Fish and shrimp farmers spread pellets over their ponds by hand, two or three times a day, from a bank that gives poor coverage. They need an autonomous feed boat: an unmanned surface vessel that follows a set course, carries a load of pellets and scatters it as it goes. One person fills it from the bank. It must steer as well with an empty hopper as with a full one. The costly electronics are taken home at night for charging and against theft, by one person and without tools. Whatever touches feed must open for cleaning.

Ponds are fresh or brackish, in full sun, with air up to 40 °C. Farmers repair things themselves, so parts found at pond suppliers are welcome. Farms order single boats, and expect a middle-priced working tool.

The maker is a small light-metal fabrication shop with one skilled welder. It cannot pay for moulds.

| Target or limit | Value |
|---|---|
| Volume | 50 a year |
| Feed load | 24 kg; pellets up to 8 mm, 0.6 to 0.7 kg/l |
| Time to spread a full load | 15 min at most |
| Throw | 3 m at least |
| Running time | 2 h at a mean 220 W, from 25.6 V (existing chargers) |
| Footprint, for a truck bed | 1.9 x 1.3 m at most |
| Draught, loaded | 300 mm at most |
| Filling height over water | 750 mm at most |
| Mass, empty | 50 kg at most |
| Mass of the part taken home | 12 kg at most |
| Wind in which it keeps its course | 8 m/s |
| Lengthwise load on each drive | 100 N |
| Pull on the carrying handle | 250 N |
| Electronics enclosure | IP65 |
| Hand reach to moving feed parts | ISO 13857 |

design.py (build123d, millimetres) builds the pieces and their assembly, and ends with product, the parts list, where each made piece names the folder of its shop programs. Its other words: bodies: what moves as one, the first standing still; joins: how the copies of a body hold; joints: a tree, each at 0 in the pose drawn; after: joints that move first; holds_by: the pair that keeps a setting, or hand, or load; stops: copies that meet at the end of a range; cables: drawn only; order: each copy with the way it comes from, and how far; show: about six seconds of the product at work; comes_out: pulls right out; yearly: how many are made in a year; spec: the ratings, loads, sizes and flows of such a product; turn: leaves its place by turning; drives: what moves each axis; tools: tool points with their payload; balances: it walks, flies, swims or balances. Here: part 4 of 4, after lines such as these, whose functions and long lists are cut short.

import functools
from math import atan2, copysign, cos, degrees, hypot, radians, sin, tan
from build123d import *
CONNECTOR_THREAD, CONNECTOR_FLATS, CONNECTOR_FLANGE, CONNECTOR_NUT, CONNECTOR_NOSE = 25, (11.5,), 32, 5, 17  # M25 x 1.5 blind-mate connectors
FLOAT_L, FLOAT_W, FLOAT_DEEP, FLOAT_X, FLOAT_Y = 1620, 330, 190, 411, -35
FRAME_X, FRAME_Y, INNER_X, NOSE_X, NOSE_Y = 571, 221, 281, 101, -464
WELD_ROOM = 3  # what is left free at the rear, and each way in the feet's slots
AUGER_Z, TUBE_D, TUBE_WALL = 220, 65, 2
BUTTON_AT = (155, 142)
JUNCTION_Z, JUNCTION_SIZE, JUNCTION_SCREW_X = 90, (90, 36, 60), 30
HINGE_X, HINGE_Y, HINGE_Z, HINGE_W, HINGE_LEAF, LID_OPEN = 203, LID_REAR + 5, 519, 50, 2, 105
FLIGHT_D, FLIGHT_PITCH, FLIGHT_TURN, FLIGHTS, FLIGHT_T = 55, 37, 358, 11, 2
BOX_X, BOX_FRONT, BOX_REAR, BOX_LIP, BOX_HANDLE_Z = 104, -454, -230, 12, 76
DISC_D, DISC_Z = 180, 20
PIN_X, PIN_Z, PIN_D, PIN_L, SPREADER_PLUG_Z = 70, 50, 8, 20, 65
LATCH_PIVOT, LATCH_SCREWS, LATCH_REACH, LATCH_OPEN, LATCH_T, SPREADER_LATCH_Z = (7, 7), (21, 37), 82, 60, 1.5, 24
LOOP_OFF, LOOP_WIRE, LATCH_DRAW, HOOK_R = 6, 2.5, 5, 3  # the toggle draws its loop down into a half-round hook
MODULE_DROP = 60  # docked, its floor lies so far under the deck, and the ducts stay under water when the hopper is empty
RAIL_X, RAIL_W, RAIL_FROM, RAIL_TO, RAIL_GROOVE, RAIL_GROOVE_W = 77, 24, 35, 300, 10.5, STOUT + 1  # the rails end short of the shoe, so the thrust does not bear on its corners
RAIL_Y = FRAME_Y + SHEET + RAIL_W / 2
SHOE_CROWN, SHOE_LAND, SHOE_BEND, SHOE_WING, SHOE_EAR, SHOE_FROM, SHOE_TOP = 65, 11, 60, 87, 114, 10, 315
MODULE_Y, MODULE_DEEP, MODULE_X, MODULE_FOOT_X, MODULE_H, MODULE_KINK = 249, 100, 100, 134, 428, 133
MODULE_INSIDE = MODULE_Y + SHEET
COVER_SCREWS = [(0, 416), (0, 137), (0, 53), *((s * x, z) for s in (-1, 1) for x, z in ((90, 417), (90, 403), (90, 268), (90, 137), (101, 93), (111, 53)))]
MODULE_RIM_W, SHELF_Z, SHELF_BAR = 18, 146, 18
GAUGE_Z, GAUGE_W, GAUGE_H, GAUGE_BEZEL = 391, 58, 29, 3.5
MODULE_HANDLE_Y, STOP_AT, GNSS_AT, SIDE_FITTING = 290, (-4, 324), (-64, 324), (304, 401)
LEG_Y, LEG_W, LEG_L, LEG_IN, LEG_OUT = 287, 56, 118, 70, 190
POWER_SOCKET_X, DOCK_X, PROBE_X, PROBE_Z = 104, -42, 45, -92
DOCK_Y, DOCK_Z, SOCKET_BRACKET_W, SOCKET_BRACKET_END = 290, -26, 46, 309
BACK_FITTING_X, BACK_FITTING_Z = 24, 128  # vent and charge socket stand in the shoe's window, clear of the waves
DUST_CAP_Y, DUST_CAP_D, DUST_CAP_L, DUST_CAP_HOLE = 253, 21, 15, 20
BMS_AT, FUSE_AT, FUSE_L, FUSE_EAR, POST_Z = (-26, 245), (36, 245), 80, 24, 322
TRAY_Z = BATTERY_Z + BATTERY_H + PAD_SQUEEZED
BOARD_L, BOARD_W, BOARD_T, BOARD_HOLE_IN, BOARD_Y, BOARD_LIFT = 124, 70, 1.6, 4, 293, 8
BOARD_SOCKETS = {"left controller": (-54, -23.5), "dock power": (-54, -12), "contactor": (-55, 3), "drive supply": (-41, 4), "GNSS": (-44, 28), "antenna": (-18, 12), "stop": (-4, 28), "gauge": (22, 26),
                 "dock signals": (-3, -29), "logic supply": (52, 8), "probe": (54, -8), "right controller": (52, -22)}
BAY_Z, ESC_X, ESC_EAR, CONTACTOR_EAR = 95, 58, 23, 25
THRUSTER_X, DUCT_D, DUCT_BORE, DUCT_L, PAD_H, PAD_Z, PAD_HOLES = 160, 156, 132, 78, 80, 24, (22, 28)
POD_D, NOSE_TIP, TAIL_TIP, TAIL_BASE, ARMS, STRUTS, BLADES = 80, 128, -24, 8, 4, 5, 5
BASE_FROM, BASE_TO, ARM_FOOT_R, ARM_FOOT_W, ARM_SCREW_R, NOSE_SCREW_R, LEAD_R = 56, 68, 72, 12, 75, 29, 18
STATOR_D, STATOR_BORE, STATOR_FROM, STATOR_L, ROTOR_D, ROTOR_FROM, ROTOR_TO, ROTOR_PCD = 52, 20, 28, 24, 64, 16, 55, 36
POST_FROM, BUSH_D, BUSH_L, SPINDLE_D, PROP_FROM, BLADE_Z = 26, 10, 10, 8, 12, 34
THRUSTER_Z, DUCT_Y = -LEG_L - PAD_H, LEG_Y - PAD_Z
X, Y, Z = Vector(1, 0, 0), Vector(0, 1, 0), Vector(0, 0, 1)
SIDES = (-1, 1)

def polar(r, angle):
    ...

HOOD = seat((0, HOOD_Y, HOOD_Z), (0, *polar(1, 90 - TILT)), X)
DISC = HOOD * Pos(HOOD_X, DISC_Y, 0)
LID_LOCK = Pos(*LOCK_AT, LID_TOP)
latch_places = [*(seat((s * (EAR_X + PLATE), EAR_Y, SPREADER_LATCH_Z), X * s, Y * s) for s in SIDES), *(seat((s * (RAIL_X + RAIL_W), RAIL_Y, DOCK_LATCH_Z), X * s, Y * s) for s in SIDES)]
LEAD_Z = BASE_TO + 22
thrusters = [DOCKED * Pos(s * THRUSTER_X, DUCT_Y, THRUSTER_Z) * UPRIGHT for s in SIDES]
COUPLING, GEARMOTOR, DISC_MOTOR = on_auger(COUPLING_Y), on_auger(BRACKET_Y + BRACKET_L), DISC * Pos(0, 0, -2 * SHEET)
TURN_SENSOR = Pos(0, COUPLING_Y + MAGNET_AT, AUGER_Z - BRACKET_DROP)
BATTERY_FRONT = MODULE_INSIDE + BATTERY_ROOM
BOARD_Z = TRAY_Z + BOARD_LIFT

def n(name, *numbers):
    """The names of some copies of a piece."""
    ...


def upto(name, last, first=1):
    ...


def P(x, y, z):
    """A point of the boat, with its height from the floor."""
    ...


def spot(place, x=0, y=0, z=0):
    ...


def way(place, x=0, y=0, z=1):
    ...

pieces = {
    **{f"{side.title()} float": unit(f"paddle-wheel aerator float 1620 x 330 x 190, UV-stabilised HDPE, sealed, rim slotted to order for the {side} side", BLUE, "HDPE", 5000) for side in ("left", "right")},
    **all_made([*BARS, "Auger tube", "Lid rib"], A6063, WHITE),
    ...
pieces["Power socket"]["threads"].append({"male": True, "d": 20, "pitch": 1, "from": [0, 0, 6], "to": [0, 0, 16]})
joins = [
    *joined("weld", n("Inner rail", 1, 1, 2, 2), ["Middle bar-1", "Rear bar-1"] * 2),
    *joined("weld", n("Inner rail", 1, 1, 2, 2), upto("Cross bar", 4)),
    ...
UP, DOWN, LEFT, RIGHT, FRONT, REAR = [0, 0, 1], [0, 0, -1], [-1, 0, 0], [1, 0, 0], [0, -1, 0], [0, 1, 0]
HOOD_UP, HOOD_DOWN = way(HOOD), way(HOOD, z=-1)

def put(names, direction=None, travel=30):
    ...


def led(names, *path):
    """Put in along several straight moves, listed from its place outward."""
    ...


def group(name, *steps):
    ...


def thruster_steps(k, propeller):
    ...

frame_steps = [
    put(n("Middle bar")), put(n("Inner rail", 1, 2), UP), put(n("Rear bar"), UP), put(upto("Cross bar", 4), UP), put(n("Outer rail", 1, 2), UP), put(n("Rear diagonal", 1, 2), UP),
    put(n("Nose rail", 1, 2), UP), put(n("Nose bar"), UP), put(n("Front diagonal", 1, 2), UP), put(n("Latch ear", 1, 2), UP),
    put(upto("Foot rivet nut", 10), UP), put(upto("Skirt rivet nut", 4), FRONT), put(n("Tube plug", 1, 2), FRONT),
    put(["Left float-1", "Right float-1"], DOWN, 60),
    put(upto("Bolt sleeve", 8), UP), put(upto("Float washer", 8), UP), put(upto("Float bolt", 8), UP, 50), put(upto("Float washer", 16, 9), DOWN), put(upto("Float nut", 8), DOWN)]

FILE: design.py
pedestal_steps = [
    group("pedestal", put(n("Pedestal front")), put(n("Pedestal side", 1, 2), REAR), put(n("Pedestal back"), REAR), put(n("Socket bracket"), REAR),
          put(n("Dock rail", 1, 2), REAR), put(upto("Rail screw", 6), FRONT), put(n("Junction box"), FRONT), put(n("Junction screw", 1, 2), REAR),
          put(["Jog button-1", "Spreader socket-1"], FRONT), put(["Panel nut-2", "Connector nut-2"], REAR), put(["Blind plug-2", "Dust cap-1"], UP), put(n("Connector nut", 1), DOWN)),
    led(["@pedestal"], [0, -WELD_ROOM / 2, 0], [0, 0, 100]), put(upto("Skirt screw", 4), FRONT), put(upto("Heel washer", 4), UP), put(upto("Foot screw", 10), UP)]
hopper_steps = [
    group("hopper", put(n("Hopper body")), group("hopper front", put(n("Hopper front")), put(upto("Clinch nut M5", 4), REAR, 10)), put(["@hopper front"], FRONT),
          put(n("Trough end"), REAR), put(n("Hopper slope"), UP, 260),
          group("hopper back", put(n("Hopper back")), put(upto("Clinch nut M5", 12, 9) + n("Hinge plate", 1, 2), FRONT, 10)), put(["@hopper back"], REAR),
          *(group(f"grid bar {k}", put(n("Grid bar", k)), put(n("Clinch nut M5", 2 * k + 3, 2 * k + 4), DOWN)) for k in (1, 2)), *(put([f"@grid bar {k}"], UP, 70) for k in (1, 2)), put(n("Lock tab", 1, 2), UP, 50),
          put(n("Auger tube"), FRONT), put(n("Tube flange"), FRONT), put(n("Spout cheek", 1, 2), DOWN, 40), put(n("Spout back"), DOWN, 40),
          group("bearing block", put(n("Bearing block")), put(n("Lip seal"), FRONT), put(["Outer ring-2", "Inner ring-2"], REAR)), put(["@bearing block"], REAR),
          group("motor bracket", put(n("Motor bracket")), put(upto("Gearmotor nut", 4), REAR), put(n("Turn sensor"), DOWN, 50), led(n("Sensor nut"), [0, 0, 26], [60, 0, 0])),
          put(["@motor bracket"], DOWN, 100), put(upto("Block screw", 4), REAR, 80),
          group("auger", put(n("Auger shaft")), *(put(n("Auger flight", k), FRONT, 460) for k in range(1, FLIGHTS + 1)),
                put(n("End cap"), FRONT), put(["Outer ring-1", "Inner ring-1"], FRONT), put(n("Bearing retainer"), FRONT), put(upto("Retainer screw", 4), FRONT)),
          put(["@auger"], FRONT, 500), put(upto("Cap screw", 7), FRONT),
          put(n("Coupling slider"), REAR, 60), group("coupling", put(n("Coupling")), put(n("Magnet"), DOWN)),
          group("gearmotor", put(["Gearmotor-1", "Gearmotor shaft-1"]), put(["@coupling"], FRONT), put(n("Coupling screw"), RIGHT)),
          put(["@gearmotor"], REAR, 60), put(upto("Gearmotor screw", 4), REAR)),
    led(["@hopper"], [0, WELD_ROOM / 2, 0], [0, 0, 200]), put(upto("Waist screw", 4), FRONT), put(n("Waist shim"), UP, 200), put(upto("Shim screw", 4), REAR),
    put(n("Finger grid"), UP, 50), put(upto("Grid screw", 4), UP, 50), put(n("Lock bar"), UP, 40), put(n("Grid screw", 5, 6), UP, 40),
    group("lid", put(n("Lid")), put(n("Lid rib"), DOWN), put(n("Clinch nut M6", 1, 2), DOWN, 10), put(upto("Clinch nut M4", 4), FRONT, 10), put(n("Lid gasket"), DOWN), put(n("Handle", 1), UP), put(n("Handle screw", 1, 2), UP, 50),
          put(n("Panel seal", 1), UP), put(["Lock housing-1", "Lock lever-1"], UP, 40), put(n("Panel nut", 1), DOWN, 40), put(n("Lock cam"), DOWN), put(n("Cam screw"), DOWN)),
    put(["@lid"], UP, 40),
    put(["Hinge base-1", "Hinge leaf-1"], REAR), put(["Hinge base-2", "Hinge leaf-2"], REAR), put(upto("Hinge screw", 4) + upto("Leaf screw", 4), REAR)]
spreader_steps = [
    group("spreader", put(n("Spreader box")), put(n("Box rim"), UP), put(n("Guide pin", 1, 2), REAR), put(n("Latch keeper", 1), LEFT), put(n("Latch keeper", 2), RIGHT),
          led(n("Clinch nut M6", 3, 4), [0, 40, 0], [0, 0, 80]), put(n("Handle", 2), FRONT), put(n("Handle screw", 3, 4), FRONT, 50), put(n("Blind plug", 1), REAR), put(n("Connector nut", 3), FRONT),
          group("hood", put(n("Hood floor")), put(n("Hood wall"), HOOD_UP),
                group("grille", put(n("Hood grille")), put(upto("Clinch nut M4", 7, 5), HOOD_DOWN, 10)), put(["@grille"], HOOD_UP), put(n("Box lid"), HOOD_DOWN), put(["Disc motor-1", "Disc motor shaft-1"], HOOD_DOWN, 40),
                put(n("Collar seal"), HOOD_UP), put(n("Motor collar"), HOOD_UP), put(upto("Motor screw", 4), HOOD_UP), put(n("V-ring"), HOOD_UP)),
          put(["@hood"], HOOD_UP, 110), put(upto("Box screw", 9), HOOD_UP),
          group("disc", put(n("Disc")), put(n("Disc hub"), HOOD_DOWN), put(upto("Vane", 4), HOOD_UP)), put(["@disc"], HOOD_UP, 70), led(n("Hub screw"), way(HOOD, 0, -100, 0), way(HOOD, 0, 0, 100)),
          put(n("Hood top"), HOOD_UP), put(upto("Hood screw", 7), HOOD_UP), put(upto("Hood nut", 4), HOOD_DOWN, 12)),
    put(["@spreader"], FRONT, 260),
    led(["Latch base-1", "Latch lever-1"], [0, 0, LATCH_DRAW], [-30, 0, 0]), put(n("Ear screw", 1, 2), LEFT), led(["Latch base-2", "Latch lever-2"], [0, 0, LATCH_DRAW], [30, 0, 0]), put(n("Ear screw", 3, 4), RIGHT)]
module_steps = [
    group("module", put(n("Module shell")), put(upto("Weld stud", 12), REAR, 110), put(n("Dock well"), DOWN, 70), put(n("Leg block", 1, 2), DOWN), put(n("Handle boss", 1, 2), UP),
          put(n("Dock shoe"), FRONT), put(n("Shelf"), REAR, 100), put(n("Left side"), LEFT), put(n("Right side"), RIGHT), put(n("Module rim"), REAR),
          put(n("Handle", 3), UP), put(n("Handle screw", 5, 6), UP, 50),
          *(led(n("Shelf grommet", k), [0, 0, 12], [-30 * s, 0, 0], [0, 120, 0]) for k, s in enumerate(SIDES, 1)),
          put(upto("Panel seal", 4, 2), DOWN), put(n("Panel seal", 5, 6), FRONT), put(n("Panel seal", 7, 8), UP), put(n("Panel seal", 9), RIGHT), put(n("Panel seal", 10), LEFT),
          put([*n("Power socket", 1, 2), "Gland-1"], DOWN), led(n("Panel nut", 3), [0, 0, 80], [0, 120, 0]),
          put(["Vent-1", "Charge socket-1"], FRONT), led(n("Panel nut", 4, 5), [0, 20, 0], [0, 0, -30], [0, 100, 0]),
          put(["Stop switch-1", "GNSS antenna-1"], UP), led(n("Panel nut", 6, 7), [0, 0, -30], [0, 60, 0]),
          put(n("Speed controller", 1, 2) + n("Contactor"), REAR, 110), put(upto("Stud nut", 6), REAR, 110),
          put(n("Connector seal"), DOWN, 70), put(n("Dock socket"), DOWN, 90), led(n("Connector nut", 4), [0, 0, 25], [0, 120, 0]),
          group("tray", put(n("Board tray")), put(upto("Standoff", 4), DOWN), put(n("Main board"), UP), put(upto("Board screw", 4), UP), put(n("Battery pad", 2), DOWN)),
          put(["@tray"], REAR, 110), put(n("Stud nut", 7, 8), REAR, 110),
          put(n("Main switch"), RIGHT), led(n("Panel nut", 8), [-23, 0, 0], [0, 0, -4], [0, 60, 0]), put(n("Whip antenna"), LEFT), led(n("Panel nut", 9), [23, 0, 0], [0, 0, -4], [0, 60, 0]),
          put(n("Battery pad", 1, 3, 4), REAR, 110), put(upto("Strap spacer", 4), REAR, 110),
          put(n("Battery"), REAR, 110), group("battery plate", put(n("Battery plate")), put(n("Clinch stud", 1, 2), FRONT), put(["Protection board-1", "Fuse block-1"], REAR), put(n("Stud nut", 9, 10), REAR)),
          put(["@battery plate"], REAR), put(upto("Strap screw", 4), REAR), put(n("Cover gasket"), REAR), put(upto("Cover spacer", len(COVER_SCREWS)), REAR),
          group("cover", put(n("Cover")), put(n("Gauge"), REAR)), put(["@cover"], REAR), put(upto("Screw seal", len(COVER_SCREWS)), REAR), put(upto("Cover screw", len(COVER_SCREWS)), REAR),
          put(n("Leg", 1, 2), DOWN, 40), put(upto("Leg screw", 8), DOWN), put(n("Power plug", 1, 2), DOWN, 20), put(n("Water probe"), DOWN),
          *thruster_steps(1, "Left propeller-1"), *thruster_steps(2, "Right propeller-1")),
    put(["@module"], UP, 800),
    led(["Latch base-3", "Latch lever-3"], [0, 0, LATCH_DRAW], [-30, 0, 0]), put(n("Latch screw", 1, 2), LEFT), led(["Latch base-4", "Latch lever-4"], [0, 0, LATCH_DRAW], [30, 0, 0]), put(n("Latch screw", 3, 4), RIGHT)]

LATCHES = ["left spreader latch", "right spreader latch", "left dock latch", "right dock latch"]

bodies = {
    "carrier": ["Middle bar-1"],
    "auger": ["Auger shaft-1", *upto("Auger flight", FLIGHTS), *n("Inner ring", 1, 2), "Coupling slider-1", "Coupling-1", "Coupling screw-1", "Magnet-1", "Gearmotor shaft-1"],
    "lid": ["Lid-1", "Lid rib-1", "Lid gasket-1", *n("Hinge leaf", 1, 2), *upto("Leaf screw", 4), *upto("Clinch nut M4", 4), "Lock housing-1", "Panel seal-1", "Panel nut-1", "Handle-1", *n("Handle screw", 1, 2), *n("Clinch nut M6", 1, 2)],
    "lock": ["Lock lever-1", "Lock cam-1", "Cam screw-1"],
    "spreader": ["Spreader box-1", "Box rim-1", *n("Guide pin", 1, 2), *n("Latch keeper", 1, 2), "Blind plug-1", "Connector nut-3", "Handle-2", *n("Handle screw", 3, 4), *n("Clinch nut M6", 3, 4), "Box lid-1",
                 "Hood floor-1", "Hood wall-1", "Hood grille-1", *upto("Clinch nut M4", 7, 5), "Hood top-1", *upto("Box screw", 9), *upto("Hood screw", 7), *upto("Hood nut", 4), "Disc motor-1", "Motor collar-1", "Collar seal-1", *upto("Motor screw", 4)],
    "disc": ["Disc-1", "Disc hub-1", "Hub screw-1", *upto("Vane", 4), "V-ring-1", "Disc motor shaft-1"],
    "module": ["Module shell-1", "Dock well-1", "Left side-1", "Right side-1", "Shelf-1", "Module rim-1", "Dock shoe-1", *upto("Weld stud", 12), *n("Clinch stud", 1, 2), *upto("Stud nut", 10), *n("Handle boss", 1, 2), *upto("Panel nut", 9, 3),
               *n("Leg block", 1, 2), *n("Shelf grommet", 1, 2), *upto("Cover spacer", len(COVER_SCREWS)), *upto("Screw seal", len(COVER_SCREWS)), *upto("Panel seal", 10, 2), *n("Lead grommet", 1, 2),
               "Water probe-1",  # it hangs on its lead, which the gland grips
               "Handle-3", *n("Handle screw", 5, 6), *n("Power socket", 1, 2), *n("Power plug", 1, 2), "Dock socket-1", "Connector nut-4", "Connector seal-1", "Gland-1", "Vent-1", "Charge socket-1", "Stop switch-1",
               "GNSS antenna-1", "Main switch-1", "Whip antenna-1", *n("Speed controller", 1, 2), "Contactor-1", "Battery-1", "Protection board-1", "Fuse block-1", *upto("Battery pad", 4),
               *upto("Strap spacer", 4), "Battery plate-1", *upto("Strap screw", 4), "Board tray-1", *upto("Standoff", 4), "Main board-1", *upto("Board screw", 4), "Cover gasket-1", "Cover-1",
               "Gauge-1", *upto("Cover screw", len(COVER_SCREWS)), *n("Leg", 1, 2), *upto("Leg screw", 8), *n("Duct", 1, 2), *upto("Pad insert", 8), *upto("Pad screw", 8), *n("Motor base", 1, 2),
               *upto("Arm screw", 8), *n("Nose cone", 1, 2), *upto("Nose screw", 4), *n("Stator", 1, 2), *upto("Bush", 4)],
    **{f"{side} propeller": [f"{side.title()} propeller-1", f"Rotor-{k}", f"Thruster shaft-{k}", f"Set collar-{k}", f"Collar screw-{k}", *n("Propeller screw", 2 * k - 1, 2 * k)] for k, side in ((1, "left"), (2, "right"))},
    **{name: n("Latch lever", k) for k, name in enumerate(LATCHES, 1)},
}


def cable(d, colour, body, *stations):
    """stations: x, y, z and the way the cable runs there. In the module, z counts from its floor."""
    drop = MODULE_DROP if body == "module" else 0
    return {"d": d, "finish": f"{colour} rubber", "through": [[body, P(x, y, z - drop), list(Vector(*to).normalized())] for x, y, z, to in stations]}


def from_board(name):
    x, y = BOARD_SOCKETS[name]
    return x, BOARD_Y + y, BOARD_Z + BOARD_T, UP


def to_board(name):
    return *from_board(name)[:3], DOWN


def down_the_side(name, side, y):
    """From a socket on the main board, over the tray's edge, and down beside the battery through the shelf."""
    x, y0 = from_board(name)[:2]
    return from_board(name), ((x + side * HARNESS_X) / 2, (y0 + y) / 2, BOARD_Z + 28, [side * HARNESS_X - x, y - y0, 0]), (side * HARNESS_X, y, BOARD_Z, DOWN), (side * HARNESS_X, y, SHELF_Z - 4, DOWN)


def thruster_lead(s):
    """From the plug, past the leg and the duct's lip, into the nose cone and through the web to the stator."""
    def at(r, z):
        x, y = polar(r, 45)
        return s * (THRUSTER_X - x), DUCT_Y + z, THRUSTER_Z + y
    return cable(6, "black", "module", (s * POWER_SOCKET_X, LEG_Y, -62, DOWN), (s * POWER_SOCKET_X, LEG_Y + 32, -96, [0, 1, -0.3]), (*at(80, LEAD_Z), [s * 0.5, 0, -1]),
                 *((*at(r, LEAD_Z), [s, 0, -1]) for r in (POD_D / 2 + 2, POD_D / 2 - 7)), (*at(LEAD_R, BASE_TO), FRONT), (*at(LEAD_R, STATOR_FROM + STATOR_L + 3), FRONT))


HARNESS_X, LEAD_Y, ESC_FACE, POLE_Y = 87, BATTERY_FRONT + 7, MODULE_INSIDE + 19, MODULE_INSIDE + 50
FUSE_TOP, FUSE_FOOT = FUSE_AT[1] + FUSE_L / 2, FUSE_AT[1] - FUSE_L / 2
JUNCTION_FACE, JUNCTION_TOP = FRAME_Y - JUNCTION_SIZE[1], JUNCTION_Z + JUNCTION_SIZE[2] / 2
LANYARD_X = DOCK_X - 21

# Rails
#   Battery: 25.6 V 20 Ah, through the protection board (minus) and the fuse block (plus), on 10 mm2. Cell taps and thermistor go to the protection board.
#   Drive rail: 25.6 V, 41 A at most, behind the 60 A fuse and the contactor, on 6 mm2.
#     The stop switch lies in series with the contactor's coil, so it cuts all four motors and leaves the logic on.
#   Feed rail: 25.6 V, 11 A at most, from the contactor on 6 mm2 to the fuse block's 15 A blade, and from there on 2.5 mm2 to the main board's XT30.
#   Logic rail: 25.6 V 0.5 A, from the 2 A fuse through the main switch to the main board, which makes 5 V 1 A and 3.3 V 0.3 A.
#   Charge: 29.2 V 5 A, from the capped socket through the 10 A fuse (plus) and the protection board (minus).
# Loads
#   Thrusters, 10 A each and 15 A peak: a 30 A speed controller each, on the drive rail; three phases through socket and plug; signal leads from the main board.
#   Gearmotor, 1.5 A, limited to 2.9 A by the main board's H-bridge: dock power cable, dock connector, junction box, spreader connector and back, motor cable.
#     One of its leads runs through a link in the spreader's plug, so the auger is dead before the hood uncovers its outlet.
#   Disc motor, 4 A, limited to 8 A by shunt and comparator at the main board's MOSFET: dock power cable, dock connector, junction box, spreader connector, motor cable.
#     The controller reads that current, and stops disc and auger when it stays over 5 A for two seconds.
#   Turn sensor and jog button: filtered and clamped inputs of the main board, by the dock signal cable; their 5 V has a PTC and a clamp. GNSS, radio antenna, gauge and water probe: a lead each to the main board.
#   Dock power and spreader cables are 4 x 1 mm2 on the connectors' 12 A poles, the dock signal cable 4 x 0.25 mm2; on the carrier one cable holds all eight cores.
#   There are no brakes and no fans.
cables = [
    cable(6, "red", "module", (FUSE_AT[0], LEAD_Y, POST_Z - 6, DOWN), (FUSE_AT[0], LEAD_Y, FUSE_TOP, DOWN)),
    cable(6, "black", "module", (BMS_AT[0], LEAD_Y, POST_Z - 6, DOWN), (BMS_AT[0], LEAD_Y, BMS_AT[1] + 50, DOWN)),
    cable(6, "red", "module", (FUSE_AT[0], LEAD_Y, FUSE_FOOT, DOWN), (FUSE_AT[0], LEAD_Y - 1, 130, DOWN), (10, POLE_Y + 4, BAY_Z, FRONT)),
    cable(4, "red", "module", (-14, POLE_Y, BAY_Z, LEFT), (6 - ESC_X, ESC_FACE, BAY_Z, FRONT)),
    cable(4, "red", "module", (-10, POLE_Y, BAY_Z - 4, DOWN), (18, POLE_Y + 2, BAY_Z - 28, RIGHT), (ESC_X - 6, ESC_FACE, BAY_Z - 16, FRONT)),
    cable(4, "black", "module", (-34, LEAD_Y, BMS_AT[1] - 50, DOWN), (-40, LEAD_Y - 1, 136, DOWN), (-ESC_X - 6, ESC_FACE, BAY_Z + 14, FRONT)),
    cable(4, "black", "module", (-8, LEAD_Y, BMS_AT[1] - 50, DOWN), (50, LEAD_Y - 1, 150, [0.3, 0, -1]), (ESC_X + 6, ESC_FACE, BAY_Z + 14, FRONT)),
    *(cable(6, "black", "module", (s * (ESC_X + 17), MODULE_INSIDE + 8, BAY_Z - 20, [s, 0, 0]), (s * POWER_SOCKET_X, LEG_Y, 16.5, DOWN)) for s in SIDES),
    *(thruster_lead(s) for s in SIDES),
    cable(4, "black", "module", (BACK_FITTING_X - 3, MODULE_Y + 14, BACK_FITTING_Z, REAR), (-22, LEAD_Y - 19, BACK_FITTING_Z, REAR), (-22, LEAD_Y - 1, SHELF_Z, UP), (-22, LEAD_Y, BMS_AT[1] - 50, UP)),
    cable(4, "red", "module", (BACK_FITTING_X + 3, MODULE_Y + 14, BACK_FITTING_Z, REAR), (FUSE_AT[0] - 12, LEAD_Y - 19, BACK_FITTING_Z, REAR), (FUSE_AT[0] - 12, LEAD_Y - 1, SHELF_Z, UP), (FUSE_AT[0] - 12, LEAD_Y, FUSE_FOOT, UP)),
    cable(4, "white", "module", (BMS_AT[0] + 16, BATTERY_FRONT, POST_Z + 4, REAR), (BMS_AT[0] + 16, LEAD_Y + 3, POST_Z - 10, DOWN), (BMS_AT[0] + 16, LEAD_Y + 2, BMS_AT[1] + 50, DOWN)),
    cable(3, "red", "module", (FUSE_AT[0] + 12, LEAD_Y + 2, FUSE_TOP, UP), (56, LEAD_Y + 3, TRAY_Z + 6, UP), (MODULE_X - 20, SIDE_FITTING[0] + 3, SIDE_FITTING[1], RIGHT)),
    cable(3, "red", "module", (MODULE_X - 20, SIDE_FITTING[0] - 3, SIDE_FITTING[1], LEFT), to_board("logic supply")),
    cable(4, "red", "module", (-10, POLE_Y + 4, BAY_Z, REAR), (0, LEAD_Y - 6, 116, [0.3, 0.6, 1]), (8, LEAD_Y - 1, 150, UP), (FUSE_AT[0] - 14, LEAD_Y + 5, FUSE_FOOT, UP)),
    cable(3, "red", "module", (FUSE_AT[0] - 12, LEAD_Y + 2, FUSE_TOP, UP), (-8, LEAD_Y + 3, 346, [-1, 0, 1]), (-37, LEAD_Y + 2, BOARD_Z + 8, UP), (-38, LEAD_Y - 18, BOARD_Z + 28, FRONT), to_board("drive supply")),
    cable(3, "black", "module", (-42, LEAD_Y, BMS_AT[1] + 50, UP), (-43, LEAD_Y + 2, BOARD_Z + 8, UP), (-43, LEAD_Y - 18, BOARD_Z + 28, FRONT), to_board("drive supply")),
    cable(3, "grey", "module", (*STOP_AT, MODULE_H - 17, DOWN), to_board("stop")),
    cable(3, "grey", "module", (*GNSS_AT, MODULE_H - 10, DOWN), to_board("GNSS")),
    cable(2, "black", "module", (8 - MODULE_X, *SIDE_FITTING, RIGHT), (-40, SIDE_FITTING[0], SIDE_FITTING[1] + 6, RIGHT), to_board("antenna")),
    cable(2.5, "grey", "module", (22, MODULE_Y + MODULE_DEEP - 12, GAUGE_Z + 6, FRONT), (20, 295, 412, FRONT), (34, 272, 414, RIGHT), (48, 295, 414, REAR), (36, 319, 410, LEFT), to_board("gauge")),
    cable(3, "grey", "module", *down_the_side("left controller", -1, 268), (-ESC_X - 17, MODULE_INSIDE + 9, BAY_Z + 20, RIGHT)),
    cable(3, "grey", "module", *down_the_side("right controller", 1, 268), (ESC_X + 17, MODULE_INSIDE + 9, BAY_Z + 20, LEFT)),
    cable(7, "black", "module", *down_the_side("dock power", -1, 316), (-64, 305, 111, [1, -0.5, -0.4]), (DOCK_X, DOCK_Y + 4, MODULE_DROP + 20, DOWN)),
    cable(4.5, "grey", "module", *down_the_side("dock signals", -1, 278), (-64, 280, 111, [1, 0.1, -0.5]), (DOCK_X, DOCK_Y - 4, MODULE_DROP + 20, DOWN)),
    cable(4, "grey", "module", *down_the_side("contactor", -1, 290), (-50, POLE_Y - 12, BAY_Z + 14, RIGHT), (-19, POLE_Y - 12, BAY_Z, RIGHT)),
    cable(4, "black", "module", *down_the_side("probe", 1, 280), (HARNESS_X, 284, 90, DOWN), (PROBE_X, LEG_Y, 14, DOWN), (PROBE_X, LEG_Y, -30, DOWN), (PROBE_X, LEG_Y, PROBE_Z, DOWN)),
    cable(9, "black", "carrier", (DOCK_X, DOCK_Y, DOCK_Z - 14, DOWN), (DOCK_X, DOCK_Y - 34, DOCK_Z - 48, FRONT), (DOCK_X, 140, 10, UP), (-28, JUNCTION_FACE, JUNCTION_Z - 14, REAR)),
    cable(1.5, "black", "carrier", (DOCK_X - DUST_CAP_D / 2 - 3, DUST_CAP_Y, DOCK_Z + 1.5, LEFT), (LANYARD_X, DUST_CAP_Y, DOCK_Z + 9, UP), (LANYARD_X, (DUST_CAP_Y + DOCK_Y) / 2, DOCK_Z + 22, REAR),
          (LANYARD_X, DOCK_Y, DOCK_Z + 9, DOWN), (DOCK_X - CONNECTOR_FLANGE / 2, DOCK_Y, DOCK_Z + 1.5, [1, 0, -0.5])),  # the cap's lanyard
    cable(6, "black", "carrier", (20, JUNCTION_FACE + 18, JUNCTION_TOP, UP), (0, JUNCTION_FACE, AUGER_Z - 26, UP)),
    cable(4, "black", "carrier", (-20, JUNCTION_FACE, JUNCTION_Z + 16, FRONT), (*TURN_SENSOR.position - Z * 12, UP)),
    cable(4, "black", "carrier", (30, JUNCTION_FACE, JUNCTION_Z + 12, FRONT), (BUTTON_AT[0], 20 - FRAME_Y, BUTTON_AT[1], FRONT)),
    cable(7, "black", "carrier", (0, JUNCTION_FACE, JUNCTION_Z - 14, FRONT), (0, 20 - FRAME_Y, SPREADER_PLUG_Z, FRONT)),
    cable(2, "red", "spreader", (-6, BOX_REAR - 14, SPREADER_PLUG_Z + 6, FRONT), (0, BOX_REAR - 21, SPREADER_PLUG_Z + 6, RIGHT), (6, BOX_REAR - 14, SPREADER_PLUG_Z + 6, REAR)),  # the auger's link
    cable(6, "black", "spreader", (0, BOX_REAR - 14, SPREADER_PLUG_Z - 3, FRONT), (45, -280, 50, RIGHT), (85, -325, 45, FRONT), (50, -363, 58, LEFT), (*(DISC_MOTOR * Pos(31.5, 0, -55)).position, LEFT)),
]


def opened(latches):
    return {f"{name}.{move}": value for name in latches for move, value in (("slide", LATCH_DRAW), ("turn", LATCH_OPEN))}


DOCK_LIFT, SPREADER_PULL = RAIL_TO - SHOE_FROM + 10, 120
product = {
    "name": "Autonomous pond feed boat",
    "yearly": 50,
    "pieces": pieces,
    "bodies": bodies,
    "joins": joins,
    "joints": [
        # A hand lifts the module; its weight and the two latches hold it down.
        {"name": "dock", "type": "slide", "on": "carrier", "moves": "module", "at": P(0, RAIL_Y, RAIL_TO), "axis": UP, "range": [0, DOCK_LIFT], "comes_out": True, "holds_by": "hand", "after": opened(LATCHES[2:])},
        *({"name": f"{side} thruster", "type": "hinge", "on": "module", "moves": f"{side} propeller", "at": spot(t, z=BLADE_Z), "axis": REAR} for side, t in zip(("left", "right"), thrusters)),
        {"name": "auger", "type": "hinge", "on": "carrier", "moves": "auger", "at": P(0, 0, AUGER_Z), "axis": REAR},
        {"name": "spreader mount", "type": "slide", "on": "carrier", "moves": "spreader", "at": P(0, BOX_REAR, PIN_Z), "axis": FRONT, "range": [0, SPREADER_PULL], "comes_out": True, "after": opened(LATCHES[:2])},
        # The motor is wired to turn the disc clockwise from above: feed lands right of its centre, and so leaves by the hood's mouth.
        {"name": "disc", "type": "hinge", "on": "spreader", "moves": "disc", "at": spot(DISC, z=DISC_Z), "axis": HOOD_DOWN},
        {"name": "lid", "type": "hinge", "on": "carrier", "moves": "lid", "at": P(0, HINGE_Y, HINGE_Z), "axis": LEFT, "range": [0, LID_OPEN], "holds_by": ["Hinge base-1", "Hinge leaf-1"]},
        {"name": "lid lock", "type": "hinge", "on": "lid", "moves": "lock", "at": spot(LID_LOCK), "axis": DOWN, "range": [0, 90], "holds_by": ["Lock housing-1", "Lock lever-1"]},
        *({"name": name, "type": "turn-slide", "on": "carrier", "moves": name, "at": spot(p, 0, *LATCH_PIVOT), "axis": UP, "about": way(p, 1, 0, 0), "range": {"slide": [0, LATCH_DRAW], "turn": [0, LATCH_OPEN]},
           "after": {f"{name}.slide": LATCH_DRAW}, "holds_by": n("Latch base", k) + n("Latch lever", k)}
          for k, (name, p) in enumerate(zip(LATCHES, latch_places), 1)),
    ],
    "stops": [
        {"joint": "dock", "at": 0, "between": ["Dock shoe-1", "Dock rail-1"]},
        {"joint": "spreader mount", "at": 0, "between": ["Guide pin-1", "Pedestal front-1"]},
        {"joint": "lid", "at": LID_OPEN, "between": ["Hinge leaf-1", "Hinge base-1"]},
        *({"joint": "lid lock", "at": at, "between": ["Lock lever-1", "Lock housing-1"]} for at in (0, 90)),
        *({"joint": move, "at": at, "between": n("Latch lever", k) + n("Latch base", k)} for k, name in enumerate(LATCHES, 1) for move, end in opened([name]).items() for at in (0, end)),
    ],
    "drives": [
        *({"joint": f"{side} thruster", "by": n("Stator", k) + n("Rotor", k), "rated": 0.8, "peak": 1.2, "speed": 12000} for k, side in ((1, "left"), (2, "right"))),
        {"joint": "auger", "by": ["Gearmotor-1", "Gearmotor shaft-1"], "rated": 3, "peak": 6, "speed": 360},
        {"joint": "disc", "by": ["Disc motor-1", "Disc motor shaft-1"], "rated": 0.28, "peak": 0.6, "speed": 15000},
    ],
    "tools": [{"on": "Hopper body-1", "at": P(0, -20, 380), "payload_kg": 24}],  # the feed, which fills the hopper
    "balances": True,  # it floats; ashore the module is lifted off and the carrier stands on its floats
    "cables": cables,
    "order": frame_steps + pedestal_steps + hopper_steps + spreader_steps + module_steps,
    "show": [
        {"move": {"lid": LID_OPEN}, "seconds": 1},
        {"move": {"lid": 0}, "seconds": 1},
        {"move": {"lid lock": 90}, "seconds": 0.4},
        {"move": {"disc": 540}, "seconds": 0.6},
        {"move": {"left thruster": -2160, "right thruster": 2160, "disc": 3240, "auger": 720}, "seconds": 3, "steady": True},
    ],
    "spec": {
        "grams": 43000,
        "size": [2 * FLOAT_X + FLOAT_W, FLOAT_L, None], "volts": 25.6, "watts": 220, "run_hours": 2,
        "ip": 65,  # the module's rating; pedestal and spreader box drain, and what they hold has its own
        "loads": [{"on": "Duct-2", "newtons": 100, "way": FRONT}, {"on": "Handle-3", "newtons": 250, "way": UP}, {"joint": "auger", "newton_metres": 6}],
    },
}
